Subject: Driverless carrier for SMT magazines and reel racks

Hello,

We make handling equipment for circuit-board lines and sell it through dealers. Their customers still push magazines and reel racks between stations by hand. We want a QR-guided driverless vehicle that fetches one load of up to 50 kg, carries it, and hands it over sideways on either side, at the station's own height. We plan 80 a year.

The loads are magazines of 355 x 320 mm and 460 x 400 mm and racks on the same footprints, the first figure lying along the direction of transfer. Both sizes come up in one shift, with nobody there to reset anything. Transfer heights run from 320 to 950 mm above the floor.

The aisles allow 1.25 m length and 650 mm width, with a turn on the spot inside a 1.4 m circle. Operators must see over it, so 1.5 m is the highest point. Raised floors limit the empty vehicle to 250 kg. Floors are level and sealed, with sills up to 5 mm. We need at least 0.8 m/s loaded and an eight-hour shift on one charge, at a mean draw of 170 W.

It must use our 48 V charging dock: two brushes, one above the other, 55 mm apart about a line 257 mm above the floor, meeting the vehicle's front. The floor codes are already laid.

People walk in these aisles, so ISO 3691-4 applies, and the vehicle must not charge up static near open boards. If power fails, the load stays where it is. One person must then be able to bring the load down and roll the vehicle aside. Dealers' technicians have ordinary hand tools only.

We are a sheet-metal and machine shop. We make no moulds or press tools, and two fitters build each vehicle.

Regards

**Design reasoning**

**What the load and the aisle ask for**

The load is 50 kg, or 490 N. The deck and carriage that rise with it come to about 41 kg, so the lift works against 893 N. I reckon 281 kg for the loaded vehicle. Accelerating that at 0.5 m/s² takes 141 N, and rolling at 2% takes 55 N, so the wheels must push with about 196 N. A shift at 170 W for 8 hours takes 1,360 Wh.

**Turning inside 1.4 m**

A single steered wheel at the front with a fixed rear axle is the simpler drive. It turns about the rear axle, though. On a body this long the front bumper would then sweep a radius above 0.9 m. Two driven wheels in the middle of the length turn the vehicle about its own centre. The farthest point is then the rear bumper's nose, at hypot(565, 230) = 610 mm, which makes a circle of 1.22 m. Four casters carry the ends.

**A tower at one end, the deck over the base**

A scissor lift would leave the top free. With rollers at 320 mm, a deck 65 mm deep and a base 184 mm high, only 71 mm remain for the folded scissor. Opening by 630 mm from there takes two stages of 700 mm links. They would start at under 3 degrees and need at least 2 x 893 / tan 3° = 34 kN along the base. I choose a mast with a cantilevered deck. The load stays between front and rear casters, so its weight does not tip the vehicle lengthwise.

Sideways, the worst moment comes with a raised load half over the edge. Even a vehicle of only 200 kg, with its weight 157 mm from the caster line, gives 31 kg m, against 50 kg at 118 mm, or 5.9 kg m.

The stroke is 800 mm. With a carriage 253.5 mm tall and the buffers, this puts the mast head's underside at 1,221.5 mm and the roof at 1,280 mm.

**Keeping the drive wheels on the floor**

Each 150 mm wheel sits on an aluminium swing arm pivoted 150 mm ahead of it. Two springs press on the tail with 150 N each, at 242 and 274 mm from the pivot. The wheel load is 150 x (242 + 274) / 150 = 516 N. At a friction of 0.4 both wheels pull at least 410 N forward and 340 N in reverse, where the drive lightens them, against the 196 N needed. The wheel rises 8 mm and drops 13 mm, which covers the 5 mm sills.

A 400 W servo gives 1.27 N m. Through 20:1 at 90% that is 23 N m a wheel, or 613 N for the pair, so grip sets the limit and not the motor. The axle's two 6204 bearings see 516 x 46 / 14 = 1.7 kN at the outer one, about a quarter of its static rating.

**The lift**

A 20 x 10 ball screw hangs from an angular-contact pair at the top, so the load pulls on it and cannot buckle it. The same servo drives it through a 2:1 belt: 1.27 x 2 x 2π / 0.010 x 0.9 = 1,440 N. I limit it to 1,400 N, at 100 mm/s.

The load's centre lies 0.41 m from the screw, a moment of 366 N m. Over blocks 170 mm apart on two size 20 rails, each block takes 1.1 kN, a small part of its static rating of about 27 kN. The two 80 x 40 x 4 mm posts bend by 366 N m x 0.95 m / (210 GPa x 1.42 x 10⁶ mm⁴) = 1.2 mrad at full height, which lowers the load's centre by 0.5 mm.

Two S355 steel arms, 20 mm thick, pass through brushed slots in the tower and run inside the deck. If the middle of the deck's end comes down on an obstacle while the drive pushes, its 1,400 N and the weight press there with 2.3 kN. The stress at the front lane's screw hole is then at most 1,150 x 619 / (15 x 33² / 6) = 262 MPa, below the yield of 345 MPa. Each rail block then takes (2,300 x 0.80 - 893 x 0.41) / 0.17 / 2 = 4.3 kN, still well within its static rating. An obstacle under one corner would load the nearer arm past its yield, unless the safety strips under the deck stop the lift first. The drive's torque limit downward is therefore set to zero, and the deck sinks by its own weight: under the weight alone, that arm sees 893 x 438 / 325 x 619 / 2,723 = 274 MPa, with the jolt of landing at 100 mm/s still to be tested. A weight that lands suddenly can double this to 548 MPa, past the yield, so deeper arms or a slower descent must be worked out before release. The empty deck turns the screw with only 0.6 N m, so whether it sinks at full speed is to be tested too, once the drag of belt, seals and motor is worked out.

A 4 N m brake sits on the screw itself, where the loaded deck gives only 1.3 N m. It closes without power, and also when its encoder and the motor's differ by a quarter turn, so a broken belt lets the deck drop only a little.

**Two magazine widths without a hand**

Guides set by hand would be lighter, but the brief rules them out. The load runs on two short roller lanes, each with its own guide plate. The front lane is fixed. The rear one moves on two size 15 miniature rails by a Tr12 x 3 screw, which locks itself. The opening runs from 312 to 537 mm. At 8 mm/s the change from 320 to 400 mm takes 10 s. In travel the lane grips the load with 100 N.

Each lane has seven 28 mm rollers at 65 mm pitch, so the shorter magazine, once aboard, rests on at least five. Round belts link them, and one hexagon shaft drives both lanes at any width. Its 1.2 N m gives 1.2 / 0.014 = 86 N at the roller surface, against about 25 N to roll 50 kg.

A stop at each side bars the way. A spring raises it and a solenoid only lowers it, so the load stays caught without power. The stops leave 479 mm clear.

**How each family is made**

With no moulds or press tools, the shapes come from sheet, plate, bar and tube.

- Casing, covers and deck are DC01 sheet of 1.5 to 3 mm, laser cut and bent, with rolled corners. The thin casing also helps to hold the mass limit.
- Chassis and mast are welded S235. Welding pulls them out of true, so the rail seats are milled afterwards.
- Swing arms, carriage plate and bearing blocks are milled 6061.
- Rollers, their axles and the shaft that drives them are turned stainless steel.
- Drive pulleys are machined acetal.

Motors, reducers, rails, screws, wheels, casters, battery, scanners and controls are bought.

**Power, cables and protection**

The battery holds 48 V x 36 Ah = 1,728 Wh and lies low behind the wheels. Aged to 80% it still gives 1,382 Wh, where 30 Ah would give 1,152 Wh and miss the shift by 208 Wh. Its 96 round cells of 6 Ah, 32 mm thick and 71 mm long, lie 8 in a row, 4 high and 3 end to end in a case of 250 x 280 x 138 mm. The tray has only 22 mm to the swing arm on each side, so the height for the fourth layer is gained downward. The tray's floor lies 31 mm above the ground, level with the skirts. Two silvered copper plates meet the dock's brushes, and a contactor keeps them dead until docking. The code camera looks down between the wheels, 100 mm above the floor.

A laser scanner watches each end. Pressure-sensitive bumpers, safety edges along both flanks and strips under the deck back them up. Braking lightens a wheel ahead of which the arm pivots, to about 430 N. Two such wheels stop 281 kg at 1.22 m/s², in 0.41 m from 1 m/s. A scanner field of 0.6 m would leave under 0.2 s for scanner and drives to react, and nothing for the scanner's own error. The field is therefore set to reach 0.9 m beyond the bumper's nose, over the vehicle's full width. The scanners sit 72 mm behind the front nose and 110 mm behind the rear one, so from the scanner it measures 0.97 m in front and 1.01 m at the rear. With 0.1 m allowed for that error, 0.39 s remain to react. Braking and delays are to be measured, and the field lengthened again if they ask for more. The price is that the vehicle halts for people farther off.

Only two cables reach the deck, in an energy chain beside the mast. None goes to the moving lane.

**Assembly and service**

The drive units are built on the bench and enter from below, and the battery goes in from above. Mast and carriage follow. The deck is built round its arms, pushed onto the carriage's pins and screwed from the front. The electrical plate comes next, then the casing. The flank edges go on last, each on a sheet carrier under the screws that also hold the skirts. The white corner shells come off to open two service windows.

After a power failure, a socket on the screw's top hexagon winds the lift by hand. Both brakes resist it with 4 + 2 x 2 = 8 N m, so it takes just under 10 N m up and under 7 N m down. A screw in each arm, reached through a plugged hole, lifts its drive wheel off the floor, and the vehicle then rolls on its casters. The deck covers these holes when it is down, so the screws are turned before it is wound down, or it is wound up first.

**Check against the brief**

- Payload 50 kg: met in calculation. A proof load of 75 kg is to be tested.
- Both magazine sizes, either side: met, with 312 to 537 mm between guides and 479 mm between stops.
- Transfer height: met, 279 to 1,079 mm.
- Size: met, 1,092 x 604 x 1,307 mm over bumpers, flank edges and stop buttons.
- Turning circle: met, 1.22 m.
- Mass: met in calculation. My estimate from the pieces is 231 kg, only 19 kg under the 250 kg. To be weighed.
- Speed: met, 1 m/s.
- Shift: met in calculation with a new battery, 1,728 / 170 = 10.2 h. With one aged to 80% it is uncertain, since 1,382 / 170 = 8.1 h leaves only 22 Wh for the cut-off reserve. To be tested on an aged battery, which may need more capacity or an earlier exchange.
- Sills of 5 mm: not met from a standstill, to be tested with a run-up. The arms' travel covers them, but from a standstill in reverse two 75 mm casters need about 550 N to climb one, against 340 N of grip. This stays open: stronger arm springs or larger caster wheels must close that gap. Until then the vehicle has to cross with a run-up. After a halt at a sill, the controller backs it off and takes a new one.
- Dock and floor codes: the dock's heights are met, with the plates 55 mm apart about a line at 257 mm, docking accuracy to be tested. Whether the camera reads the codes is open until the buyer gives their size and type.
- Static: drive wheels and round belts are antistatic types. Casters and stop rollers still have plain polyurethane treads and must change to such types. The path to the floor is to be tested.
- Power failure and hand tools: met, provided that the deck stands raised while the two arm screws are turned.
- ISO 3691-4: to be tested, with the flank edges, the widened bumpers and the longer field.
- Two fitters, 80 a year: the hours for one vehicle have yet to be worked out.

These weak spots remain. The first needs solving, and the other two lie outside the brief:

- The scanners see forward and backward, not along the flanks, so the vehicle turns and docks at only 0.15 m/s. Someone beside it could be crushed against a wall, so both flanks carry safety edges like the front one, 25 mm deep. They run on over the bumpers' cheeks, since the flanks swing out most at their ends. The edges' own ends stand 25 mm out beside the bumpers and do not feel a push in the direction of travel, so there only the scanners guard. The controller holds a turn to 0.15 m/s at the corners, or 0.05 m/s at the wheels, since wheels at 0.15 m/s would swing the corners at up to 0.15 x 610 / 210 = 0.44 m/s. A quarter turn then takes 6.4 s. The edges feel a leg but not an arm higher up, and the test to ISO 3691-4 has to show whether that is enough. If not, the flanks need sensors higher up. The bumpers must in any case be widened to cover the edges' ends.
- Magazines 535 mm long do not fit between the stops at this width.
- At the crest of a 3 degree ramp the wheels would need about 10 mm of rise and have 8 mm, so such ramps stay out of the route.

design.py (build123d, millimetres) builds the pieces and their assembly, and ends with product, the parts list, where each made piece names the folder of its shop programs. Part 1 of 5:

FILE: design.py
"""SMT magazine carrier: a QR-guided vehicle with a lifting, width-adjustable roller deck for 50 kg."""
from functools import cache
from itertools import pairwise
from math import acos, cos, degrees, hypot, isclose, radians, sin, sqrt, tan

from build123d import *


# x runs across the vehicle, y along it with the tower at -y, z up. Heights count from the floor.

# ---- Threads and holes
PITCH = {3: 0.5, 4: 0.7, 5: 0.8, 6: 1.0, 8: 1.25}
TAP_DRILL = {3: 2.5, 4: 3.3, 5: 4.2, 6: 5.0, 8: 6.8}
PASS = {3: 3.4, 4: 4.5, 5: 5.5, 6: 6.6, 8: 9.0}
LOOSE = {4: 5.5, 5: 7.0}  # takes up the scatter of rolled covers and welded frames
CLINCH_HOLE = {4: 5.4, 5: 6.4}
SUNK_HEAD = 11.2  # ISO 10642 M5
SMALL_SEAT, PULLEY_SEAT = 15.99, 22.99  # M7 for bearings of 16 and 23
BUTTON_HOLE = 22.3  # IEC 60947-5-1 panel hole
SENSOR_HOLE = 12.3
DRILL_POINT = 118

# ---- Body
HALF_W, HALF_L, CORNER = 275, 500, 55
SKIN, SHEET, HEAVY_SHEET = 1.5, 2, 3
CLEARANCE, SLOT_LOW, SLOT_HIGH, BASE_TOP = 31, 98, 120, 184
KNEE, HEIGHT, LEAN = 970, 1280, 10
TOWER_BACK, HOOD_BACK = -195, -345
SEAM = 0.5
EDGE_BREAK = 0.2  # on cut edges that a hand meets; a sheet too large to tumble is brushed as a flat blank
INSIDE, BAND_TOP, WALL_TOP = HALF_W - SKIN, BASE_TOP - SKIN, HEIGHT - SKIN
ROOF_FRONT = -HALF_L + (WALL_TOP - KNEE) * tan(radians(LEAN))
POST_YS, SKIRT_SCREW_Z, BAND_SCREW_Z = (-375, -120, 120, 375), 76, 142
END_SCREW_X, END_SCREW_Z = 197, 150
TOWER_SCREWS = [(-238, z) for z in (210, 280, 352, 1098, 1170, 1248)]
SERVICE_WINDOW = (105, 215, 345, 895)  # behind each white shell
POCKET, POCKET_X, POCKET_Z = (94, 96, 36.5), -236, 258  # service pocket in the left side: height, length, depth
POCKET_ITEMS = {"isolator": (18, -20), "charge socket": (18, 25), "release key": (-24, 8)}  # up and back from its middle
POCKET_SCREW_X, POCKET_SCREW_SPAN = -252, 60
ACCESS_HOLE = 20  # plugged, over the lift's hand wind and the wheels' jack screws

# ---- Shells, trims and side lamps
SHELL_LOW, SHELL_HIGH, SHELL_BACK = 181, 966, -312
SHELL_EDGE = [(168, SHELL_LOW), (55, 328), (84, 883), (188, SHELL_HIGH)]
SHELL_RAKE, SHELL_ROUND = [(-455, SHELL_HIGH), (-392, HEIGHT)], 15
SHELL_SIDE_SCREWS = [(-436, 200), (-327, 200), (-327, 722), (-436, 939), (-327, 1262)]
SHELL_HOOD_SCREWS = [(-379, 1262)]
SHELL_FRONT_SCREWS = [(171, 200), (82, 313), (95, 870), (178, 938)]
PANEL_STUDS = [(x, z) for x in (-35, 35) for z in (360, 780)]
TRIM_MID, TRIM_HALF, TRIM_WAIST = 725, 330, 205
TRIM_STEP_Y, TRIM_TIP_Y, TRIM_ROUND = -269, -238, 10
TRIM_SCREWS = [(-228, TRIM_MID + dz) for dz in (-312, 0, 312)]
LAMP_Y, LAMP_Z, LAMP_SLOT = -386, 638, (224, 40)
CHEVRON_TIPS, CHEVRON_W, CHEVRON_H, CHEVRON_BAR = (190, 237, 284), 54, 40, 9
LENS, LAMP_STUD_SPAN = (68, 594, 3), 632
LAMP_FOOT_SLOT = 8  # takes up 1.75 either way in the distance of a light bar's studs
FRONT_STOP_Z, ROOF_STOP = 846, (225, -371)

# ---- Console, measured up its slope from the knee
WINDOW, WINDOW_V, RECESS, FRAME_BAR = (384, 234), 166, 10, 18
CONSOLE_STUDS = [(x, WINDOW_V + v) for x in (-201, 201) for v in (-105, 0, 105)]
SCREEN, SCREEN_V, SCREEN_CUT = (196, 112), 178, (173, 101)
SCREEN_SCREWS = [(x, v) for x in (-93, 93) for v in (-40, 40)]
BEZEL, BEZEL_CORNER, BEZEL_BEVEL = (226, 132, 12), 10, 4
BEZEL_SCREWS = [(x, v) for x in (-106, 106) for v in (-25, 25)]
BUTTONS = [(x, SCREEN_V + v) for x in (-148, 148) for v in (-55, 0, 55)]
PORT, PORT_V, PORT_CUT, PORT_SCREW_X = (70, 28), 87, (44, 18), 29

# ---- Roof
AERIAL_Y, AERIAL_BASE = -322, (190, 11)
FAN_AT, FAN_HOLES, FAN_T = (-205, -285), 71.5, 25  # 80 mm fan
SPACERS, SPACER_LENGTH = [(x, y) for x in (-115, 115) for y in (-395, -292)], 45
ROOF_BACK_SCREWS = [(x, -210) for x in (-180, 180)]

# ---- Charging contacts
CONTACT, CONTACT_MID, CONTACT_PITCH, CONTACT_SCREW_X = (102, 33, 5), 257, 55, 25
INSULATOR, PAD_RIM, PAD_HIGH = (144, 110, 8), 2, 2.5
INSULATOR_STUDS = [(x, z) for x in (-64, 64) for z in (-40, 40)]
BUSH_HOLE, BUSH_COLLAR, LUG_T = 12, (16, 3), 1

# ---- Bumpers
EDGE, EDGE_SCREW_XS, EDGE_LEAD_X = (25, 30), (-252, -130, 130, 252), 104
EDGE_Z = CLEARANCE + EDGE[1] / 2
END_CAP_SCREW = (5, -4)  # the head that shows in each end of an edge's foot
REAR_EDGE = (63, 230)  # depth and half width of the rear edge's nose, which leads the deck's end by 27
CHEEK_BACK, CHEEK_TOP, CHEEK_SCREWS = -398, 95, [(-435, 85), (-435, 68), (-408, 76)]
FLANK_HALF, FLANK_EDGE_HALF, FLANK_LEAD_Y = 396, 500, -280  # a flank's carrier lies between the cheeks, and its edge runs on over them

# ---- Chassis
PLATE, THICK_PLATE = 8, 12
FRAME_LOW = 122
FRAME_TOP = FRAME_LOW + PLATE
FRAME_HALF_W, FRAME_HALF_L = INSIDE - PLATE, HALF_L - SKIN - PLATE
RIM_HALF, END_RIB_HALF, TAB_W, TAB_LOW = 440, 215, 24, 64
CROSS_RIB_YS, COVER_SCREW_X = (-178, 360), 60
LOOM_X, LOOM_Z, LOOM_HOLE = 228, 157, 30
DUCT, DUCT_YS = 20, (-165, 340)
CABLE_WINDOW, REAR_ENTRY, REAR_WINDOW = (180, 32, -371), (40, 16, 377), (220, 50, 450)
MAST_WINDOW, SIDE_WINDOW, SIDE_WINDOW_AT = (170, 110, -275), (76, 180), (205, 250)
MOTOR_PLUGS, SENSOR_LEADS = ((7, -13), (6, 13)), {"camera": (5, -10), "scanner": (5, 0), "edge": (4, 30), "right flank": (4, 42), "left flank": (4, -30)}  # diameter and x of each cable
REAR_LEADS = {"scanner": (5, 0), "edge": (4, -10)}
SLOT_WALL_X, SLOT_WALL_LENGTH = 246, 800
LEDGE_IN, LEDGE_FRONT, SCANNER_TRAY_EDGE = 236, -457, [(90, -HALF_L + SKIN), (90, -HALF_L + SKIN + 8), (127, -459)]
CASTERS, CASTER_HOLES, CASTER_PAD = [(x, y) for x in (185, -185) for y in (-400, 400)], (70, 50), (100, 80)
CASTER_HEIGHT, CASTER_WHEEL, CASTER_TRAIL, CASTER_CROWN = FRAME_LOW - THICK_PLATE, 75, 28, 5
BATTERY, BATTERY_Y, BATTERY_LOW = (250, 280, 138), 200, 34
FOAM, FOAM_X = (40, 40, 4), 100  # as fitted: the strap squeezes it from 6
STRAP_HIGH = BATTERY_LOW + BATTERY[2] + FOAM[2]
TRAY_HALF, TRAY_SCREW_X, TRAY_SCREW_DY, TRAY_FLANGE = 131, 145, 120, 156
CAMERA, CAMERA_LOW, CAMERA_FOOT_X, CAMERA_HOLES = (60, 50), 100, 50, 40
SCANNER, SCANNER_Y, SCANNER_HOLES, SCANNER_TRAY_BACK = (80, 72, 58), -455, 50, -416
SCANNER_TRAY_SCREWS = [(x, -400) for x in (-100, 0, 100)]

# ---- Drive units
WHEEL_D, WHEEL_W, TRACK = 150, 40, 420
AXLE_Z = WHEEL_D / 2
ARM_IN, ARM_T, ARM_BOSS, ARM_EYE = 153, 35, 70, 36
ARM_MID, ARM_OUT = ARM_IN + ARM_T / 2, ARM_IN + ARM_T
PIVOT_Y, SWING, DROOP, PIN_D, BUSH_D = -150, 3, 5, 16, 18  # a wheel rises 8 and drops 13, enough for the foot of a 3 degree ramp
TAIL_LOW, TAIL_HIGH, TAIL_END, SPRING_SEAT = 58, 72, 142, 68
SPRING_YS, SPRING_OD, SPRING_WIRE, SPRING_COILS, SPRING_FREE = (92, 124), 27, 2.5, 9.5, 106  # 150 N as fitted, 85 N at full droop
SPRING_FITTED = FRAME_LOW - SPRING_SEAT
POST_D = 20
TAIL_LEVER = SPRING_YS[1] - PIVOT_Y
BUMP_Z = round(AXLE_Z + (TAIL_LEVER + POST_D / 2 - 0.5) * tan(radians(SWING)) - (AXLE_Z - SPRING_SEAT) / cos(radians(SWING)), 1)
JACK_Y, JACK_SLOT, JACK_FLANGE, JACK_LENGTH = -70, (22, 9), 17, 70  # the droop stop; screwed in, it lifts its wheel off the floor
JACK_Z = round(AXLE_Z + (JACK_Y - PIVOT_Y + JACK_FLANGE / 2) * tan(radians(DROOP)) + (FRAME_TOP - AXLE_Z) / cos(radians(DROOP)), 1)
HUB_BEARING = (20, 47, 14)  # 6204
BEARING_IN = ARM_IN + 4
COLLAR_X = BEARING_IN + 2 * HUB_BEARING[2]
BUSH_FLANGE, LUG_PLAY, POST_STUD = 1, 0.5, PLATE + 12
LUG_XS, LUG_W = (ARM_IN - BUSH_FLANGE - LUG_PLAY - THICK_PLATE, ARM_OUT + BUSH_FLANGE + LUG_PLAY), 50
SERVO_PCD, SERVO_PILOT, SERVO_SHAFT, SERVO_LENGTH = 70, 50, 14, 150  # 60 mm servo flange
SERVO_HOLES = SERVO_PCD / sqrt(2)
REDUCER_RATIO, MOTOR_X, MOTOR_Y = 20, 69, -62
WHEEL_KEY, DRIVE_KEY = (6, 25, 22), (5, 22, -51)  # DIN 6885: width, length, middle along the axle
WHEEL_HUB, HUB_PASSAGE, REDUCER_SINK, SPRING_POCKET = 36, 41, (10, 6), SPRING_OD + 2

# ---- Mast and lift
STROKE, OVERRUN = 800, 3
MAST_LOW, MAST_TOP = FRAME_TOP + THICK_PLATE, WALL_TOP - SPACER_LENGTH
HEAD_LOW = MAST_TOP - THICK_PLATE
RAIL_X, RAIL_Y, POST, POST_CORNER = 115, -252, (40, 80, 4), 8
RAIL, RAIL_PAD, PAD_SEAT = (20, 17.5), (30, 10), 6  # size 20 profile rail; its flat bar, and what milling leaves of that
POST_Y = RAIL_Y - PAD_SEAT - POST[1] / 2
POST_FRONT = POST_Y - POST[1] / 2
FOOT_PLATE = (510, -350, -200)
FOOT_SCREWS = [(x, y) for x in (-238, -165, 165, 238) for y in (-335, -215)]
FOOT_DOWELS = [(x, -275) for x in (-238, 238)]
HEAD_HALF, HEAD_FRONT, TONGUE_HALF, TONGUE_BACK = 150, -415, 85, -205
RAIL_LOW, RAIL_LENGTH, RAIL_PITCH = 160, 1060, 60
RAIL_ZS = [RAIL_LOW + 20 + RAIL_PITCH * k for k in range(18)]
BLOCK_ZS, BLOCK_HOLES, BLOCK_HEIGHT = (205, 375), (32, 36), 30
SCREW_Y, SCREW_LEAD, SCREW_BEARING = -262, 10, (15, 32, 9)
HOUSING_D, HOUSING_FLANGE, HOUSING_HOLES, HOUSING_DOWEL_X = 44, 70, 40, 29
THRUST_LOW = MAST_TOP - 16
THRUST_TOP = THRUST_LOW + 2 * SCREW_BEARING[2]
FOOT_BEARING_Z, FOOT_FLOAT, FOOT_HOUSING, FOOT_HOUSING_SCREW_X, FOOT_HOUSING_DOWEL_Y = MAST_LOW + 8, 3, (112, 60, 20), 47, 18
BRAKE_Z, BRAKE, ENCODER, BRAKE_SEAT, BRAKE_HOLES, BRAKE_SINK = MAST_LOW + FOOT_HOUSING[2], (72, 32), (50, 16), 17, 45, (8, 6)
WIND_AF, WIND_LENGTH = 10, 10  # a socket wrench winds the lift by hand
BELT_PITCH, BIG_TEETH, SMALL_TEETH, BELT_SPAN, BELT_Z = 5, 40, 20, 98.7, MAST_TOP + 27.5  # HTD 5M, 350 long
LIFT_MOTOR_Y = SCREW_Y - BELT_SPAN
MOTOR_PLATE, MOTOR_PLATE_SCREWS = (124, 90), [(x, y) for x in (-48, 48) for y in (-25, 25)]
GUARD, GUARD_Y, GUARD_SEAM, GUARD_SCREW = (70, 98, 42), -320, 10, (82, -50)  # half width, half length, height
BUFFER, LIFT_BUFFER_X = (15, 10), 55
CARRIAGE_FACE, CARRIAGE_T, CARRIAGE_HALF = RAIL_Y + BLOCK_HEIGHT, 15, 175
CARRIAGE_BACK = CARRIAGE_FACE + CARRIAGE_T
CARRIAGE_LOW, CARRIAGE_TOP = MAST_LOW + BUFFER[1] + OVERRUN, HEAD_LOW - BUFFER[1] - OVERRUN - STROKE
NUT_BLOCK, NUT_Z, NUT_D = (76, 70, 40), 240, 36  # SFU2010 ball nut, bolt circle 47
NUT_SEAT, NUT_BLOCK_THREAD = NUT_D + 0.05, 14
NUT_HOLES = [(sx * 23.5 * cos(radians(45)), sy * 23.5 * sin(radians(45))) for sx in (-1, 1) for sy in (-1, 1)]
NUT_BLOCK_SCREWS = [(x, NUT_Z + z) for x in (-29, 29) for z in (10, 30)]
FORK_X, FORK_T, FORK_TOP, FORK_END = 162.5, 20, 405, 475
FORK_SCREW_ZS, FORK_DOWEL_ZS, FORK_DOWEL = (240, 290, 340, 388), (265, 365), (8, 25)  # a round dowel below places each fork, a diamond pin above clocks it
DIAMOND_HEAD, DIAMOND_LAND, DIAMOND_WAIST = (7.94, 13), 2, 7.5  # takes up 0.11 either way in the distance of the two holes
DIAMOND_SHANK = (6, 14)  # p6 in H7; the head is shut in between the carriage and the floor of the fork's hole
FLAG_Z, FLAG_X, FLAG_SCREW_XS, FLAG_REACH = 310, 146.5, (116, 134), 66
CHAIN, CHAIN_INSIDE, CHAIN_RADIUS, CHAIN_Y, CHAIN_FIXED_Z = (15, 27), (11, 20), 50, -312, 715  # energy chain
CHAIN_LINK, CHAIN_SCREW_SPAN = (-42, -12, 22), 14  # an end link's body and tongue, from its screws
CHAIN_X = -FLAG_X - HEAVY_SHEET - CHAIN[0] / 2
CHAIN_FIXED_X = CHAIN_X - 2 * CHAIN_RADIUS
SWITCH_ZS, SWITCH_YS = (FLAG_Z - 10 - OVERRUN / 2, FLAG_Z + 10, FLAG_Z + STROKE + 10 + OVERRUN / 2), (-304, -294)  # lower limit, home, upper limit
FORK_SLOT, FORK_SLOT_TOP, BRUSH, BRUSH_LOW = 40, 1235, (21, 3), 190  # the bristles are drawn parted by the fork

# ---- Deck
DECK_LOW, DECK_FRONT, DECK_BACK, DECK_TOP = 214, -192, 538, 426
FLOOR = DECK_LOW + SHEET
BOX_Y, SIDE_TOP, END_FLANGE = -112, 245, 33
SILL, SILL_MID, SILL_SCREW_DY = (18, 604), 196, 270
SILL_X = HALF_W - 4 - SILL[0] / 2
EAR_SCREWS, LINK_AT, TIE_AT = [(-131, z) for z in (282, 312, 342)], (-169, 408), (-160, 226)
LANE_HALF, LANE_LOW, LANE_TOP, LANE_GAP = 224, 219, 272, 56
FRONT_LANE_Y, REAR_LANE_Y, LANE_TRAVEL = -65, 365, (-180, 45)  # for magazines 320 to 530 wide and up to 475 long
LANE_FACE = LANE_GAP / 2 + HEAVY_SHEET
ROLLER_D, ROLLER_L, ROLLER_Z, ROLLER_PITCH = 28, 52, 265, 65
ROLLER_XS = [ROLLER_PITCH * k for k in range(-3, 4)]
CORD_D, CORD_PITCH_D, GROOVES = 4, 23, (-21, -15)
SMALL_BEARING, SMALL_SHOULDER, LEAD_IN = (8, 16, 5), 10, 0.4  # F688, with a flange 1 thick
GUIDE, GUIDE_LOW, GUIDE_TOP, GUIDE_FLARE = (310, ROLLER_PITCH), 257, 421, (30, 20)  # length and middle; a wing and its angle, which gather 10
GUIDE_SLOT, SENSOR_Z, GUIDE_FOOT, GUIDE_HOLE = (28, 12), 405, 120, (141, 411)
SHAFT_Z, HEX_X, LEAD_X, HEX_AF, LEAD_D, LEAD_PITCH = 232, 1.5 * ROLLER_PITCH, 0.5 * ROLLER_PITCH, 12, 12, 3
SHAFT_FRONT, SHAFT_SHOULDER, TAIL_Y = BOX_Y - 22, BOX_Y + 4, 466
LEAD_NUT_D, LEAD_NUT_HOLES, SHAFT_HOLE, HEX_PASS = 18, 34, 18.5, 15
PULLEY_BEARING, PULLEY_FLANGE, PULLEY_RIM = (17, 23, 4), 0.8, 1.5  # F6703 in each lane's channel, beside the drive belts
PULLEY_SPIGOT, PULLEY_SHOULDER = PULLEY_BEARING[0] + 0.04, 20  # the shoulder bears on the inner ring only
FORK_ROOT, FORK_BED, FORK_SHOULDER, FORK_HEEL = 249, 240, 1.5, (BOX_Y - 4, 326)  # the forks lie on the deck's floor
FORK_WINDOW, FLOOR_SCREW_YS = (80, 26, (-162, 285)), (-150, 40, 235, 435)
SLIDE, SLIDE_FRONT, SLIDE_LENGTH, SLIDE_PITCH = (15, 10), 160, 310, 40  # size 15 miniature rail
RUNNER_W, RUNNER_V, SLIDE_HEIGHT, SLIDE_HOLES = 32, 12, 16, 25  # its block stands so far toward the guide, clear of the belts
SLIDE_YS = [SLIDE_FRONT + 15 + SLIDE_PITCH * k for k in range(8)]
FOOT_LOW, FOOT_SCREW_DX, BELT_REBATE = FORK_BED + SLIDE_HEIGHT, 7, (10.5, 258)
LANE_POST_SCREWS = (0, 16)
TAIL_BLOCK, TAIL_SCREW_XS = (120, 12, 30), (12, 118)
TAIL_NUT, TAIL_NUT_PITCH, TAIL_NUT_Y = (11, 16, 8), 0.75, TAIL_Y + TAIL_BLOCK[1] + 1  # face, outside and height; it sets the lead screw's two bearings free of play
LEAD_FLOAT = 2  # the lead screw's end stays so far off the floor of its gearmotor's bore
LANE_BUFFER_X = -60
LANE_BUFFER_YS = [REAR_LANE_Y + way * (LANE_FACE + BUFFER[0] / 2) + end for way, end in zip((-1, 1), LANE_TRAVEL)]
GEARMOTOR_HOLES = [(x, z) for x in (-14, 14) for z in (-8, 32)]
STOP_POST, STOP_RAIL_Y, STOP_SHELF, STOP_RAIL = (55, 30), -133, 326, 100  # the load stops
STOP_Y, STOP_Z, STOP_STROKE, STOP_ROLLER = -168, 293, 30, (24, 31)
FINGER_T, FINGER_LOW, FINGER_TAIL, FINGER_TOP, FINGER_NOSE = 16, 275, 295, 322, -97
STOP_POST_X = FORK_X + FORK_T / 2
STOP_X = STOP_POST_X + STOP_POST[0] + SLIDE_HEIGHT + FINGER_T / 2
STOP_RAIL_ZS = [STOP_SHELF - 10 - SLIDE_PITCH * k for k in range(3)]
STOP_POST_SCREW_ZS, SHELF_SCREW_XS, BEAM_X = (245, 300), (15, 38), 247
STRIP, STRIP_X, STRIP_YS, STRIP_LEAD = (10, 18), 263, (-185, 465), (208, -172)  # safety strips over the rim of the base
REAR_STRIP_LENGTH, REAR_STRIP_Y = 480, 495

# ---- Electrical plate: x, z, width, height, depth and plugs of what it carries
PANEL, PANEL_Z, PANEL_SCREW_ZS = (400, 610), 635, (342, 670, 928)
PANEL_FACE = POST_FRONT - HEAVY_SHEET
WING_ZS, WING_FLANGE = (205, 745), 45  # its left wing backs the energy chain and carries the service pocket
POCKET_Y = PANEL_FACE - POCKET[1] / 2
DRIVE_PLUGS = ("supply", "motor", "encoder", "bus in", "bus out", "safety")
MODULES = {
    "fuse": (-150, 425, 100, 80, 35, ("isolator", "socket", "main", "precharge", "charge", "converter")),
    "main contactor": (-45, 425, 55, 70, 65, ("in", "coil", "out")),
    "bus block": (45, 425, 90, 90, 45, ("left", "in", "precharge", "lift", "right")),
    "charge contactor": (150, 425, 55, 70, 65, ("in", "coil", "out")),
    "right drive": (150, 580, 85, 130, 40, DRIVE_PLUGS),
    "lift drive": (0, 580, 85, 130, 40, DRIVE_PLUGS),
    "left drive": (-150, 580, 85, 130, 40, DRIVE_PLUGS),
    "converter": (0, 765, 130, 90, 35, ("in", "relay", "board", "controller")),
    "sounder": (0, 885, 60, 60, 35, ("in",)),
    "safety relay": (-150, 745, 100, 110, 60, (
        "release key", "rear scanner", "rear edge", "left drive", "lift drive", "right drive", "deck", "brake", "scanner", "edge", "contactor", "supply",
        "left stop", "front stop", "right stop", "controller", "left flank", "right flank")),
    "controller": (150, 775, 100, 160, 45, (
        "supply", "drives", "camera", "screw encoder", "deck", "relay", "board", "aerial", "screen", "switch 1", "switch 2", "switch 3",
        *(f"button {k}" for k in range(1, 7)), "port")),
    "deck driver": (-70, 330, 110, 70, 25, (
        "left strip", "left stop", "conveyor", "lane", "right stop", "right strip", "left sensor", "left beam", "left link", "right link", "right beam", "right sensor",
        "supply", "bus", "load")),
}
MODULE_EAR, PLUG, PLUG_SIDE, PLUG_PITCH = 7, 10, 13, 16
BOARD, BOARD_AT, BOARD_HOLES, BOARD_LIFT, BOARD_PLUG = (100, 80, 1.6), (-135, 865), (90, 70), 10, 7
BOARD_TERMINALS = [(-24, 31), (14, 31), (-30, -31), (-10, -31), (10, -31), (30, -31)]  # supply, inputs, contactor, sounder, lamps, fan


# ---- Places and sketches that many pieces share
WAYS = {"+z": Rot(0, 0, 0), "-z": Rot(180, 0, 0), "+x": Rot(0, 90, 0), "-x": Rot(0, -90, 0), "+y": Rot(-90, 0, 0), "-y": Rot(90, 0, 0)}
OUT = {1: "+x", -1: "-x"}
SIDES = (1, -1)
CUT = Mode.SUBTRACT
STANDING = (Align.CENTER, Align.CENTER, Align.MIN)


def at(x, y, z, way="+z"):
    """A place whose own z axis points that way."""
    return Pos(x, y, z) * WAYS[way]


def sides(x, spots):
    """Seats at (y, z) spots that look outward, first on the +x side, then on the -x side."""
    return [at(s * x, y, z, OUT[s]) for s in SIDES for y, z in spots]


def fronts(y, spots):
    """Seats at (x, z) spots that look toward -y."""
    return [at(x, y, z, "-y") for x, z in spots]


def backs(y, spots):
    """Seats at (x, z) spots that look toward +y."""
    return [at(x, y, z, "+y") for x, z in spots]


def tops(z, spots, way="+z"):
    """Seats at (x, y) spots on a level face."""
    return [at(x, y, z, way) for x, y in spots]


def behind(seats, depth):
    """The seats on the far side of so much material."""
    return [seat * Pos(0, 0, -depth) * WAYS["-z"] for seat in seats]


def raised(seats, height):
    return [seat * Pos(0, 0, height) for seat in seats]


def corners(width, depth=None, about=(0, 0)):
    """The four holes of a rectangular pattern."""
    return [(about[0] + sx * width / 2, about[1] + sy * (depth or width) / 2) for sx in (-1, 1) for sy in (-1, 1)]


def mirrored(spots):
    return [(s * x, z) for s in SIDES for x, z in spots]


def bent(points, thickness, radius, plane=Plane.XY):
    """Section of a bent sheet: the points run along one face, the metal lies to their left, radius is the inner one."""
    ways = [(Vector(b) - Vector(a)).normalized() for a, b in pairwise(points)]
    lefts = [Vector(-way.Y, way.X) for way in ways]
    shifts = [lefts[0], *[(a + b) / (1 + a.dot(b)) for a, b in pairwise(lefts)], lefts[-1]]
    near, far = [Vector(p) for p in points], [Vector(p) + shift * thickness for p, shift in zip(points, shifts)]
    with BuildSketch(plane) as section:
        Polygon(*near, *reversed(far), align=None)
        for k, (a, b) in enumerate(pairwise(ways), 1):
            outer, inner = (near[k], far[k]) if a.cross(b).Z > 0 else (far[k], near[k])
            fillet(section.vertices().sort_by_distance(outer)[0], radius + thickness)
            fillet(section.vertices().sort_by_distance(inner)[0], radius)
    return section.sketch


def outline(points, plane=Plane.XY, radius=0):
    """A closed outline, its corners rounded if a radius is given."""
    with BuildSketch(plane) as sketch:
        Polygon(*points, align=None)
        if radius:
            fillet(sketch.vertices(), radius)
    return sketch.sketch


def body_section(back, plane):
    """The U that skirts, band and case share: the nose with its two round corners, and the sides as far as back."""
    return bent([(-HALF_W, back), (-HALF_W, -HALF_L), (HALF_W, -HALF_L), (HALF_W, back)], SKIN, CORNER - SKIN, plane)


def stepped(zs, ds, edge=0.5):
    """(radius, z) along a turned outside whose diameters ds lie between the zs, each outer corner chamfered."""
    points = []
    for k, (d, (low, high)) in enumerate(zip(ds, pairwise(zs))):
        points += [(d / 2 - edge, low), (d / 2, low + edge)] if k == 0 or ds[k - 1] < d - edge else [(d / 2, low)]
        points += [(d / 2, high - edge), (d / 2 - edge, high)] if k == len(ds) - 1 or ds[k + 1] < d - edge else [(d / 2, high)]
    return points


def half_section(outside, inside=None):
    """What is revolved about z: the outside, and the bore or the axis, both with z rising."""
    inside = inside or [(0, outside[0][1]), (0, outside[-1][1])]
    return outline([*outside, *reversed(inside)], Plane.XZ)


def holes(seats, diameter, depth=5):
    """Plain holes in the piece being built, reaching depth to both sides of their seats."""
    with Locations(*seats):
        Hole(diameter / 2, depth)


def blind_threads(seats, size, depth):
    """Tapped holes in the piece being built: the thread, and under it three pitches of tap drill with its point."""
    core, bottom = TAP_DRILL[size] / 2, -depth - 3 * PITCH[size]
    profile = [(0, 0), (size / 2, 0), (size / 2, -depth), (core, -depth), (core, bottom), (0, bottom - core / tan(radians(DRILL_POINT / 2)))]
    tool = Solid.revolve(outline(profile, Plane.XZ).face(), 360, Axis.Z)
    with Locations(*seats):
        add(tool, mode=CUT)


def blind_dowels(seats, diameter, depth):
    """Reamed blind holes in the piece being built, with the drill's point."""
    profile = [(0, 0), (diameter / 2, 0), (diameter / 2, -depth), (0, -depth - diameter / 2 / tan(radians(DRILL_POINT / 2)))]
    tool = Solid.revolve(outline(profile, Plane.XZ).face(), 360, Axis.Z)
    with Locations(*seats):
        add(tool, mode=CUT)


def break_edges(sheet, thickness, width, square=lambda middle: False, by=chamfer):
    """Breaks the cut edges on both faces of the sheet piece being built, except round holes and those that are to stay square."""
    normals = {}
    for face in sheet.faces():
        for edge in face.edges():
            normals.setdefault(edge, []).append(face.normal_at(edge @ 0.5))
    sharp = [edge for edge, (first, *others) in normals.items() if others and first.dot(others[0]) < 0.9]
    if width:
        by([edge for edge in sharp if not isclose(edge.length, thickness, rel_tol=0.02) and not edge.is_closed and not square(edge @ 0.5)], width)


def block(xs, ys, zs, mode=Mode.ADD):
    """A box between pairs of coordinates, on the piece being built."""
    with Locations((sum(xs) / 2, sum(ys) / 2, sum(zs) / 2)):
        Box(*(abs(b - a) for a, b in (xs, ys, zs)), mode=mode)


def barrel(diameter, low, high, mode=Mode.ADD, place=Location()):
    """A cylinder along the z axis of place, on the piece being built."""
    with Locations(place * Pos(0, 0, low)):
        Cylinder(diameter / 2, high - low, align=STANDING, mode=mode)


def span(width, middle=0):
    return middle - width / 2, middle + width / 2


# ---- Seats of the fasteners, on the faces that their heads bear on
SLOPE = Pos(0, -HALF_L, KNEE) * Rot(90 - LEAN, 0, 0)  # the hood's face: y up the slope, z out of it
CONSOLE = SLOPE * Pos(0, 0, -SKIN - RECESS)  # the face of the grey panel
TURNED_ROUND = Rot(0, 0, 180)
SKIRT_SEATS = sides(HALF_W + SHEET, [(y, SKIRT_SCREW_Z) for y in POST_YS])
CHEEK_SEATS = sides(HALF_W + SHEET, CHEEK_SCREWS)
EDGE_SEATS = backs(-HALF_L, [(x, EDGE_Z) for x in EDGE_SCREW_XS])
EDGE_LEAD_SEAT = at(EDGE_LEAD_X, -HALF_L, EDGE_Z, "+y")
FLANK_SEATS = sides(HALF_W, [(y, EDGE_Z) for y in POST_YS])
FLANK_LEAD_SEATS = sides(HALF_W, [(s * FLANK_LEAD_Y, EDGE_Z) for s in SIDES])
BAND_SEATS = sides(HALF_W, [(y, BAND_SCREW_Z) for y in POST_YS[1::2]])
BAND_END_SEATS = backs(HALF_L, mirrored([(END_SCREW_X, END_SCREW_Z)]))
CASE_SEATS = sides(HALF_W, [(POST_YS[0], BAND_SCREW_Z)])
CASE_END_SEATS = fronts(-HALF_L, mirrored([(END_SCREW_X, END_SCREW_Z)]))
TOWER_SEATS = sides(HALF_W, TOWER_SCREWS)
TRIM_SEATS = sides(HALF_W + SKIN, TRIM_SCREWS)
SHELL_SIDE_SEATS = sides(HALF_W + SKIN, SHELL_SIDE_SCREWS)
SHELL_HOOD_SEATS = sides(HALF_W + SKIN, SHELL_HOOD_SCREWS)
SHELL_FRONT_SEATS = fronts(-HALF_L - SKIN, mirrored(SHELL_FRONT_SCREWS))
PANEL_STUD_SEATS = fronts(-HALF_L - SKIN, PANEL_STUDS)
LAMP_STUD_SEATS = sides(HALF_W, [(LAMP_Y, z) for z in span(LAMP_STUD_SPAN, LAMP_Z)])
FRONT_STOP_SEAT = at(0, -HALF_L - SKIN, FRONT_STOP_Z, "-y")
CONTACT_BASE = at(0, -HALF_L + SKIN, CONTACT_MID, "-y")
CONTACT_YS = span(CONTACT_PITCH)
CONTACT_SCREWS = [(x, y) for y in CONTACT_YS for x in span(2 * CONTACT_SCREW_X)]
INSULATOR_SEATS = [CONTACT_BASE * Pos(x, y, SKIN) for x, y in INSULATOR_STUDS]
CONSOLE_STUD_SEATS = [SLOPE * Pos(x, v) for x, v in CONSOLE_STUDS]
ROOF_STOP_SEATS = tops(HEIGHT, mirrored([ROOF_STOP]))
COVER_SCREWS = mirrored([(COVER_SCREW_X, y) for y in (CROSS_RIB_YS[1], FRAME_HALF_L + PLATE / 2)])
COVER_FRONT_SCREWS = mirrored([(COVER_SCREW_X, CROSS_RIB_YS[0])])
TRAY_SCREWS = mirrored([(TRAY_SCREW_X, y) for y in span(2 * TRAY_SCREW_DY, BATTERY_Y)])
STRAP_SCREWS = mirrored([(TRAY_SCREW_X, BATTERY_Y)])
CAMERA_FOOT_SCREWS = mirrored([(CAMERA_FOOT_X, 0)])
LOOM_SEATS = [at(-LOOM_X, y - PLATE / 2, LOOM_Z, "-y") for y in CROSS_RIB_YS]
SCANNER_TRAY_SPOTS = [(x, s * y) for s in SIDES for x, y in SCANNER_TRAY_SCREWS]
JACKS = mirrored([(ARM_MID, JACK_Y)])
POCKET_SEAT = at(POCKET_X, POCKET_Y, POCKET_Z, "-x")
POCKET_SCREWS = [(POCKET_SCREW_X, z) for z in span(POCKET_SCREW_SPAN, POCKET_Z)]
CHAIN_SCREW_YS = span(CHAIN_SCREW_SPAN, CHAIN_Y)
SPRING_SPOTS = mirrored([(ARM_MID, y) for y in SPRING_YS])
LIFT_BUFFERS = mirrored([(LIFT_BUFFER_X, CARRIAGE_FACE + CARRIAGE_T / 2)])
HOUSING_SCREWS = corners(HOUSING_HOLES, about=(0, SCREW_Y))
HOUSING_DOWELS = mirrored([(HOUSING_DOWEL_X, SCREW_Y)])
FOOT_HOUSING_SCREWS = mirrored([(FOOT_HOUSING_SCREW_X, SCREW_Y)])
FOOT_HOUSING_DOWELS = [(s * FOOT_HOUSING_SCREW_X, SCREW_Y + s * FOOT_HOUSING_DOWEL_Y) for s in SIDES]
GUARD_SCREWS = mirrored([(GUARD_SCREW[0], y) for y in span(2 * GUARD_SCREW[1], GUARD_Y)])
BLOCK_SPOTS = mirrored([(RAIL_X, z) for z in BLOCK_ZS])
BLOCK_SCREWS = [spot for middle in BLOCK_SPOTS for spot in corners(*BLOCK_HOLES, middle)]
FORK_SCREWS = mirrored([(FORK_X, z) for z in FORK_SCREW_ZS])
FORK_DOWELS, FORK_DIAMONDS = (mirrored([(FORK_X, z)]) for z in FORK_DOWEL_ZS)
FLAG_SCREWS = mirrored([(x, FLAG_Z) for x in FLAG_SCREW_XS])
PANEL_SCREWS = mirrored([(RAIL_X, z) for z in PANEL_SCREW_ZS])
MODULE_SCREWS = {name: [(x, end) for end in span(h + 2 * MODULE_EAR, z)] for name, (x, z, w, h, *_) in MODULES.items()}
PANEL_MODULE_SCREWS = [spot for name, spots in MODULE_SCREWS.items() if name != "deck driver" for spot in spots]
EAR_SEATS = sides(HALF_W, EAR_SCREWS)
LINK_SEATS = sides(HALF_W, [LINK_AT])
TIE_SEATS = sides(HALF_W, [TIE_AT])
BEAM_SEATS = backs(BOX_Y, mirrored([(BEAM_X, LINK_AT[1])]))
SENSOR_SEAT = at(GUIDE[1], BOX_Y, SENSOR_Z, "+y")
SILL_SCREWS = mirrored([(SILL_X, SILL_MID + k * SILL_SCREW_DY) for k in (-1, 0, 1)])
SLIDE_SCREWS = mirrored([(FORK_X, y) for y in SLIDE_YS])
FLOOR_SCREWS = mirrored([(FORK_X, y) for y in FLOOR_SCREW_YS])
LANE_POST_SPOTS = mirrored([(FORK_X, FRONT_LANE_Y - v) for v in LANE_POST_SCREWS])
TAIL_SCREWS = [(x, TAIL_Y + TAIL_BLOCK[1] / 2) for x in TAIL_SCREW_XS]
LANE_BUFFERS = [(LANE_BUFFER_X, y) for y in LANE_BUFFER_YS]
GEARMOTOR_SCREWS = [(middle + x, SHAFT_Z + z) for middle in (HEX_X, LEAD_X) for x, z in GEARMOTOR_HOLES]
SHELF_SCREWS = mirrored([(STOP_POST_X + x, STOP_RAIL_Y) for x in SHELF_SCREW_XS])
FINGER_SCREWS = corners(SLIDE_HOLES, about=(STOP_RAIL_Y, STOP_Z))
FOOT_SIDE_SCREWS = mirrored([(x, ROLLER_Z) for x in span(2 * FOOT_SCREW_DX, FORK_X)])
LEAD_NUT_SCREWS = [(x, SHAFT_Z) for x in span(LEAD_NUT_HOLES, LEAD_X)]


# ---- Covers. Those that wrap the body are drawn about its centre line, at their height above the floor.
def make_skirt(edge=EDGE_BREAK):
    with BuildPart() as skirt:
        extrude(body_section(-SEAM, Plane.XY.offset(CLEARANCE)), SLOT_LOW - CLEARANCE)
        holes(SKIRT_SEATS, LOOSE[5])
        holes(CHEEK_SEATS, CLINCH_HOLE[4])
        holes([*EDGE_SEATS[1:3], EDGE_LEAD_SEAT, *FLANK_SEATS, *FLANK_LEAD_SEATS], 10)  # for the safety edges' screw heads and leads
        break_edges(skirt, SKIN, edge)
    return skirt.part


def make_rear_band(edge=EDGE_BREAK):
    with BuildPart() as band:
        extrude(body_section(-TOWER_BACK - SEAM, Plane.XY.offset(SLOT_HIGH).rotated((0, 0, 180))), BAND_TOP - SLOT_HIGH)
        holes(BAND_SEATS + BAND_END_SEATS, LOOSE[5])
        break_edges(band, SKIN, edge)
    return band.part


def make_base_cover(edge=EDGE_BREAK):
    with BuildPart() as cover:
        with BuildSketch() as plan:
            Polygon((-HALF_W, TOWER_BACK + SEAM), (HALF_W, TOWER_BACK + SEAM), (HALF_W, HALF_L), (-HALF_W, HALF_L), align=None)
            fillet(plan.vertices().group_by(Axis.Y)[-1], CORNER)
        extrude(amount=SKIN)
        holes(tops(0, COVER_SCREWS + COVER_FRONT_SCREWS), LOOSE[5])
        holes(tops(0, JACKS), ACCESS_HOLE)
        break_edges(cover, SKIN, edge)
    return cover.part


def make_bumper_carrier(edge=EDGE_BREAK):
    side, front = HALF_W + SHEET, -HALF_L - SHEET
    rise = CLEARANCE + EDGE[1]
    with BuildPart() as carrier:
        extrude(bent([(-side, CHEEK_BACK), (-side, front), (side, front), (side, CHEEK_BACK)], SHEET, SHEET, Plane.XY.offset(CLEARANCE)), CHEEK_TOP - CLEARANCE)
        extrude(outline([(front, rise), (front + 22, rise), (front + 55, CHEEK_TOP), (front, CHEEK_TOP)], Plane.YZ), side, both=True, mode=CUT)
        holes(CHEEK_SEATS, LOOSE[4])
        holes(EDGE_SEATS, PASS[4])
        holes([EDGE_LEAD_SEAT], 10)
        break_edges(carrier, SHEET, edge)
    return carrier.part


def make_flank_carrier(edge=EDGE_BREAK):
    """Carries a flank's safety edge, on the right side; the skirts' screws hold it."""
    with BuildPart() as carrier:
        with BuildSketch(Plane.YZ.offset(HALF_W)):
            with Locations((0, (CLEARANCE + CHEEK_TOP) / 2)):
                RectangleRounded(2 * FLANK_HALF, CHEEK_TOP - CLEARANCE, 2)
        extrude(amount=SHEET)
        holes(SKIRT_SEATS[:4], LOOSE[5])
        holes(FLANK_SEATS[:4], PASS[4])
        holes(FLANK_LEAD_SEATS[:2], 10)
        break_edges(carrier, SHEET, edge)
    return carrier.part


def pocket_window():
    """Where the service pocket opens through the left side."""
    with BuildSketch(Plane.YZ.offset(-INSIDE)) as window:
        with Locations((POCKET_Y, POCKET_Z)):
            RectangleRounded(POCKET[1] - 4, POCKET[0] - 4, 5)
    return window.sketch


def make_case(edge=EDGE_BREAK):
    """Front and sides of the tower, in one sheet."""
    x0, x1, z0, z1 = SERVICE_WINDOW
    with BuildPart() as case:
        extrude(body_section(TOWER_BACK, Plane.XY.offset(SLOT_HIGH)), WALL_TOP - SLOT_HIGH)
        block(span(2 * HALF_W), (-HALF_L, HOOD_BACK), (KNEE, HEIGHT), CUT)
        with BuildSketch(Plane.XZ.offset(HALF_L)):
            with Locations(*mirrored([((x0 + x1) / 2, (z0 + z1) / 2)])):
                RectangleRounded(x1 - x0, z1 - z0, 10)
            with Locations(*[(0, CONTACT_MID + z) for z in CONTACT_YS]):
                RectangleRounded(CONTACT[0] + 2 * PAD_RIM + 1, CONTACT[1] + 2 * PAD_RIM + 1, 3)
        extrude(amount=-SKIN, mode=CUT)
        with BuildSketch(Plane.YZ):  # room for the lenses
            with Locations((LAMP_Y, LAMP_Z)):
                RectangleRounded(LENS[0] + 4, LENS[1] + 4, 5)
        extrude(amount=HALF_W, both=True, mode=CUT)
        extrude(pocket_window(), -SKIN, mode=CUT)
        holes(CASE_SEATS + CASE_END_SEATS + TOWER_SEATS, LOOSE[5])
        holes(TRIM_SEATS, LOOSE[4])
        holes(PANEL_STUD_SEATS, PASS[4])
        holes(SHELL_SIDE_SEATS + SHELL_FRONT_SEATS, CLINCH_HOLE[4])
        holes(LAMP_STUD_SEATS + INSULATOR_SEATS, 4)
        holes([FRONT_STOP_SEAT], BUTTON_HOLE)
        break_edges(case, SKIN, edge)
    return case.part


def make_hood(edge=EDGE_BREAK):
    """The console's hood: the body's section, leaning back from the knee."""
    across = Plane(Pos(0, -HALF_L, KNEE) * Rot(-LEAN, 0, 0) * Pos(0, HALF_L, -50))
    with BuildPart() as hood:
        extrude(body_section(TOWER_BACK, across), HEIGHT - KNEE + 100)
        block(span(2 * HALF_W + 2), (-HALF_L - 20, HOOD_BACK), (KNEE, WALL_TOP - 0.3), Mode.INTERSECT)
        with BuildSketch(Plane(SLOPE)):
            with Locations((0, WINDOW_V)):
                RectangleRounded(*WINDOW, 2)
        extrude(amount=-SKIN, mode=CUT)
        holes(CONSOLE_STUD_SEATS, 4)
        holes(SHELL_HOOD_SEATS, CLINCH_HOLE[4])
        break_edges(hood, SKIN, edge, lambda point: isclose(point.Z, KNEE) or isclose(point.Y, HOOD_BACK), fillet)  # the weld covers its seam
    return hood.part


def make_roof(edge=EDGE_BREAK):
    with BuildPart() as roof:
        with BuildSketch() as plan:
            Polygon((-HALF_W, ROOF_FRONT), (HALF_W, ROOF_FRONT), (HALF_W, TOWER_BACK), (-HALF_W, TOWER_BACK), align=None)
            fillet(plan.vertices().group_by(Axis.Y)[0], CORNER)
            with Locations(FAN_AT):  # the fan's outlet
                with GridLocations(0, 8, 1, 7):
                    SlotOverall(58, 4, mode=CUT)
        extrude(amount=SKIN)
        holes(tops(0, mirrored([ROOF_STOP])), BUTTON_HOLE)
        holes(tops(0, [(0, AERIAL_Y)]), SENSOR_HOLE)
        holes(tops(0, [(0, SCREW_Y)]), ACCESS_HOLE)
        holes(tops(0, SPACERS + ROOF_BACK_SCREWS), LOOSE[5])
        holes(tops(0, corners(FAN_HOLES, about=FAN_AT)), PASS[4])
        break_edges(roof, SKIN, edge)
    return roof.part


def make_rear_cover(edge=EDGE_BREAK):
    """The tower's back, with a slot for each fork."""
    lip, flange = TOWER_BACK + 28, TOWER_BACK - 58
    with BuildPart() as cover:
        section = [(INSIDE, flange), (INSIDE, TOWER_BACK), (-INSIDE, TOWER_BACK), (-INSIDE, flange)]
        extrude(bent(section, SKIN, SKIN, Plane.XY.offset(BASE_TOP + 6)), WALL_TOP - BASE_TOP - 12)
        extrude(bent([(TOWER_BACK, KNEE), (TOWER_BACK, WALL_TOP), (TOWER_BACK - 25, WALL_TOP)], SKIN, SKIN, Plane.YZ), INSIDE - 6, both=True)
        extrude(bent([(TOWER_BACK - SKIN, KNEE), (TOWER_BACK - SKIN, BASE_TOP), (lip, BASE_TOP)], SKIN, SKIN, Plane.YZ), FORK_X - FORK_SLOT / 2, both=True)
        with BuildSketch(Plane.XZ.offset(-TOWER_BACK)):
            with Locations(*mirrored([(FORK_X, FORK_SLOT_TOP / 2)])):
                RectangleRounded(FORK_SLOT, FORK_SLOT_TOP, 6)
        extrude(amount=SKIN, mode=CUT)
        holes(TOWER_SEATS + tops(WALL_TOP, ROOF_BACK_SCREWS), CLINCH_HOLE[5])
        holes(TRIM_SEATS, CLINCH_HOLE[4])
        holes(tops(BASE_TOP, COVER_FRONT_SCREWS), LOOSE[5])
        break_edges(cover, SKIN, edge)
    return cover.part


def make_right_shell(edge=EDGE_BREAK):
    """A white corner shell; the side lamp shines through its slot and chevrons."""
    side, front = HALF_W + SKIN, -HALF_L - SKIN
    half, notch = CHEVRON_W / 2, CHEVRON_BAR * CHEVRON_H / (CHEVRON_W / 2)
    chevron = [(0, 0), (-half, -CHEVRON_H), (CHEVRON_BAR - half, -CHEVRON_H), (0, -notch), (half - CHEVRON_BAR, -CHEVRON_H), (half, -CHEVRON_H)]
    with BuildPart() as shell:
        extrude(bent([(0, front), (side, front), (side, SHELL_BACK)], SKIN, CORNER, Plane.XY.offset(SHELL_LOW)), HEIGHT - SHELL_LOW)
        with BuildSketch(Plane.YZ) as rake:
            Polygon((front, SHELL_HIGH), *SHELL_RAKE, (front, HEIGHT), align=None)
            fillet(rake.vertices().sort_by_distance(SHELL_RAKE[0])[0], SHELL_ROUND)
        extrude(amount=side, mode=CUT)
        extrude(outline([(0, SHELL_LOW), *SHELL_EDGE, (0, SHELL_HIGH)], Plane.XZ.offset(HALF_L)), SKIN, mode=CUT)
        fillet([shell.edges().filter_by(Axis.Y).sort_by_distance((x, front, z))[0] for x, z in SHELL_EDGE], SHELL_ROUND)
        with BuildSketch(Plane.YZ.offset(HALF_W)):
            with Locations((LAMP_Y, LAMP_Z)):
                SlotOverall(*LAMP_SLOT, rotation=90)
                with Locations(*[Rot(0, 0, turn) * Pos(0, tip) for turn in (0, 180) for tip in CHEVRON_TIPS]):
                    Polygon(*chevron, align=None)
        extrude(amount=SKIN, mode=CUT)
        holes(SHELL_SIDE_SEATS + SHELL_HOOD_SEATS + SHELL_FRONT_SEATS, LOOSE[4])
        break_edges(shell, SKIN, edge)
    return shell.part


def make_left_shell(edge=EDGE_BREAK):
    with BuildPart() as shell:
        add(make_right_shell(edge=0))
        mirror(about=Plane.YZ, mode=Mode.REPLACE)
        extrude(pocket_window(), -2 * SKIN, mode=CUT)
        break_edges(shell, SKIN, edge)
    return shell.part


def make_service_pocket():
    """A pan behind the left side's window, about the back of its floor."""
    height, length, depth = POCKET
    with BuildPart() as pocket:
        for plane, width, run in ((Plane.XZ, height, length), (Plane.YZ, length, height)):
            extrude(bent([(-width / 2, depth), (-width / 2, 0), (width / 2, 0), (width / 2, depth)], SKIN, SKIN, plane), run / 2 - 3 * SKIN, both=True)
        holes(tops(0, POCKET_ITEMS.values()), BUTTON_HOLE)
        holes(backs(length / 2, [(z - POCKET_Z, POCKET_X - x) for x, z in POCKET_SCREWS]), CLINCH_HOLE[4])
    return pocket.part


def make_lens():
    with BuildPart() as lens:
        with BuildSketch():
            RectangleRounded(LENS[1], LENS[0], 4)
        extrude(amount=LENS[2])
    return lens.part


def make_front_panel(edge=EDGE_BREAK):
    (low_x, low), (high_x, high) = SHELL_EDGE[1:3]
    with BuildPart() as panel:
        extrude(outline([(SEAM - low_x, low), (low_x - SEAM, low), (high_x - SEAM, high), (SEAM - high_x, high)], radius=1), SKIN)
        holes(tops(0, PANEL_STUDS), 4)
        holes(tops(0, [(0, FRONT_STOP_Z)]), BUTTON_HOLE)
        break_edges(panel, SKIN, edge)
    return panel.part


def make_side_trim(edge=EDGE_BREAK):
    upper = [(TOWER_BACK, TRIM_HALF), (TRIM_TIP_Y, TRIM_HALF), (TRIM_STEP_Y, TRIM_WAIST), (SHELL_BACK + SEAM, TRIM_WAIST)]
    with BuildPart() as trim:
        with BuildSketch(Plane.YZ) as side:
            Polygon(*upper, *[(y, -z) for y, z in reversed(upper)], align=None)
            square = side.vertices().filter_by(lambda v: v.X != TRIM_TIP_Y)
            fillet(side.vertices().filter_by(lambda v: v.X == TRIM_TIP_Y), TRIM_ROUND)
            fillet([side.vertices().sort_by_distance(v)[0] for v in square], 2)
        extrude(amount=SKIN)
        holes([at(0, y, z - TRIM_MID, "+x") for y, z in TRIM_SCREWS], PASS[4])
        break_edges(trim, SKIN, edge)
    return trim.part


def make_console_frame():
    """Sinks the panel behind the hood's window."""
    with BuildPart() as frame:
        with BuildSketch():
            with Locations((0, WINDOW_V)):
                RectangleRounded(WINDOW[0] + 2 * FRAME_BAR, WINDOW[1] + 2 * RECESS + 4, 5)
                RectangleRounded(*WINDOW, 2, mode=CUT)
        extrude(amount=RECESS)
        holes(tops(0, CONSOLE_STUDS), 8, RECESS)
    return frame.part


def make_console_panel():
    with BuildPart() as panel:
        with BuildSketch():
            with Locations((0, WINDOW_V)):
                RectangleRounded(WINDOW[0] + 2 * FRAME_BAR, WINDOW[1] + 2 * RECESS + 4, 5)
            with Locations((0, SCREEN_V)):
                RectangleRounded(*SCREEN_CUT, 1, mode=CUT)
            with Locations((0, PORT_V)):
                RectangleRounded(*PORT_CUT, 1, mode=CUT)
        extrude(amount=-SHEET)
        holes(tops(0, BUTTONS), BUTTON_HOLE)
        holes(tops(0, CONSOLE_STUDS + [(x, SCREEN_V + v) for x, v in BEZEL_SCREWS]), PASS[4])
        holes(tops(0, [(x, SCREEN_V + v) for x, v in SCREEN_SCREWS] + mirrored([(PORT_SCREW_X, PORT_V)])), PASS[3])
    return panel.part

def make_screen_bezel():
    with BuildPart() as bezel:
        with BuildSketch() as ring:
            Rectangle(*BEZEL[:2])
            chamfer(ring.vertices(), BEZEL_CORNER)
            RectangleRounded(SCREEN[0] + 1, SCREEN[1] + 1, 5, mode=CUT)
        extrude(amount=BEZEL[2])
        chamfer(bezel.faces().sort_by(Axis.Z)[-1].outer_wire().edges(), BEZEL_BEVEL)
        blind_threads(tops(0, BEZEL_SCREWS, "-z"), 4, 7)
    return bezel.part


def make_contact():
    with BuildPart() as contact:
        with BuildSketch():
            Rectangle(*CONTACT[:2])
        extrude(amount=CONTACT[2])
        with Locations(*tops(CONTACT[2], mirrored([(CONTACT_SCREW_X, 0)]))):
            CounterSinkHole(PASS[5] / 2, SUNK_HEAD / 2, counter_sink_angle=90)
    return contact.part


def make_insulator():
    """Its two pads come through the case and carry the contacts."""
    with BuildPart() as insulator:
        with BuildSketch():
            Rectangle(*INSULATOR[:2])
        extrude(amount=-INSULATOR[2])
        with BuildSketch():
            with Locations(*[(0, y) for y in CONTACT_YS]):
                RectangleRounded(CONTACT[0] + 2 * PAD_RIM, CONTACT[1] + 2 * PAD_RIM, 3)
        extrude(amount=PAD_HIGH)
        holes(tops(0, CONTACT_SCREWS), BUSH_HOLE, INSULATOR[2])
        holes(tops(0, INSULATOR_STUDS), PASS[4], INSULATOR[2])
    return insulator.part


CONTACT_BUSH_OUTSIDE = stepped((-PAD_HIGH - INSULATOR[2], 0, BUSH_COLLAR[1]), (BUSH_HOLE - 0.1, BUSH_COLLAR[0]), 0.3)


def make_contact_bush():
    """Reaches through the insulator, so that the screw clamps contact, bush and lug metal on metal."""
    with BuildPart() as bush:
        revolve(half_section(CONTACT_BUSH_OUTSIDE), Axis.Z)
        Hole(PASS[5] / 2)
    return bush.part


AERIAL_BASE_OUTSIDE = [(AERIAL_BASE[0] / 2, 0), (AERIAL_BASE[0] / 2, AERIAL_BASE[1] - 5), (AERIAL_BASE[0] / 2 - 8, AERIAL_BASE[1])]


def make_aerial_base():
    with BuildPart() as base:
        revolve(half_section(AERIAL_BASE_OUTSIDE), Axis.Z)
        Hole(SENSOR_HOLE / 2)
        holes(tops(0, [(0, SCREW_Y - AERIAL_Y)]), ACCESS_HOLE, AERIAL_BASE[1])
    return base.part


# ---- Chassis and running gear
def make_chassis_plate(edge=EDGE_BREAK):
    with BuildPart() as plate:
        with BuildSketch():
            RectangleRounded(2 * FRAME_HALF_W, 2 * FRAME_HALF_L, CORNER - SKIN - PLATE)
            with Locations((0, BATTERY_Y)):
                RectangleRounded(2 * (TRAY_HALF + HEAVY_SHEET), BATTERY[1] + 18, 4, mode=CUT)
            with Locations(*mirrored([(TRACK / 2, 0)])):  # wheel arches
                RectangleRounded(WHEEL_W + 12, WHEEL_D - 6, 8, mode=CUT)
            RectangleRounded(CAMERA[0] + 4, CAMERA[0] + 4, 4, mode=CUT)
            with Locations((0, -105)):  # reaches the motors' screws and plugs
                RectangleRounded(230, 100, 15, mode=CUT)
            for width, length, y in (MAST_WINDOW, REAR_WINDOW):
                with Locations((0, y)):
                    RectangleRounded(width, length, 15, mode=CUT)
            with Locations(*mirrored([SIDE_WINDOW_AT])):
                RectangleRounded(*SIDE_WINDOW, 15, mode=CUT)
            for length, width, y in (CABLE_WINDOW, REAR_ENTRY):
                with Locations((0, y)):
                    SlotOverall(length, width, mode=CUT)
            with Locations(*JACKS):
                SlotOverall(*JACK_SLOT, rotation=90, mode=CUT)
        extrude(amount=PLATE)
        holes(tops(PLATE, FOOT_SCREWS + SPRING_SPOTS), 8, PLATE)
        holes(tops(PLATE, FOOT_DOWELS), 10, PLATE)
        holes(tops(PLATE, TRAY_SCREWS + STRAP_SCREWS), 6, PLATE)
        holes(tops(PLATE, CAMERA_FOOT_SCREWS + SCANNER_TRAY_SPOTS), 5, PLATE)
        break_edges(plate, PLATE, edge)
    return plate.part


def make_side_rim(edge=EDGE_BREAK):
    """A side beam; its tabs cross the scanner slot and carry the skirts."""
    with BuildPart() as rim:
        with BuildSketch(Plane.YZ) as side:
            with Locations((0, FRAME_LOW)):
                Rectangle(2 * RIM_HALF, BAND_TOP - FRAME_LOW, align=(Align.CENTER, Align.MIN))
            with Locations(*[(y, TAB_LOW) for y in POST_YS]):
                Rectangle(TAB_W, FRAME_LOW - TAB_LOW, align=(Align.CENTER, Align.MIN))
            fillet(side.vertices().filter_by_position(Axis.Y, TAB_LOW, FRAME_LOW).filter_by(lambda v: abs(v.X) < RIM_HALF), 4)
        extrude(amount=PLATE / 2, both=True)
        holes([at(PLATE / 2, y, z, "+x") for y in POST_YS for z in (SKIRT_SCREW_Z, BAND_SCREW_Z)], 5, PLATE)
        break_edges(rim, PLATE, edge)
    return rim.part


def make_front_rib():
    with BuildPart() as rib:
        with BuildSketch(Plane.XZ):
            with Locations((0, FRAME_LOW)):
                Rectangle(2 * END_RIB_HALF, END_SCREW_Z + 15 - FRAME_LOW, align=(Align.CENTER, Align.MIN))
        extrude(amount=PLATE / 2, both=True)
        holes(fronts(-PLATE / 2, mirrored([(END_SCREW_X, END_SCREW_Z)])), 5, PLATE)
    return rib.part


def make_rear_rib():
    with BuildPart() as rib:
        with BuildSketch(Plane.XZ):
            with Locations((0, FRAME_LOW)):
                Rectangle(2 * END_RIB_HALF, BAND_TOP - FRAME_LOW, align=(Align.CENTER, Align.MIN))
        extrude(amount=PLATE / 2, both=True)
        holes(backs(PLATE / 2, mirrored([(END_SCREW_X, END_SCREW_Z)])), 5, PLATE)
        blind_threads(tops(BAND_TOP, mirrored([(COVER_SCREW_X, 0)])), 5, 10)
    return rib.part


def make_cross_rib():
    with BuildPart() as rib:
        with BuildSketch(Plane.XZ):
            with Locations((0, FRAME_TOP)):
                Rectangle(2 * FRAME_HALF_W, BAND_TOP - FRAME_TOP, align=(Align.CENTER, Align.MIN))
            with Locations(*mirrored([(LOOM_X, LOOM_Z)])):
                SlotOverall(2 * LOOM_HOLE, LOOM_HOLE, mode=CUT)
            with Locations(*mirrored([(RAIL_X, BAND_TOP)])):  # a driver reaches the carriage's lowest screws
                RectangleRounded(BLOCK_HOLES[0] + 20, 42, 6, mode=CUT)
        extrude(amount=PLATE / 2, both=True)
        blind_threads(tops(BAND_TOP, mirrored([(COVER_SCREW_X, 0)])), 5, 10)
    return rib.part
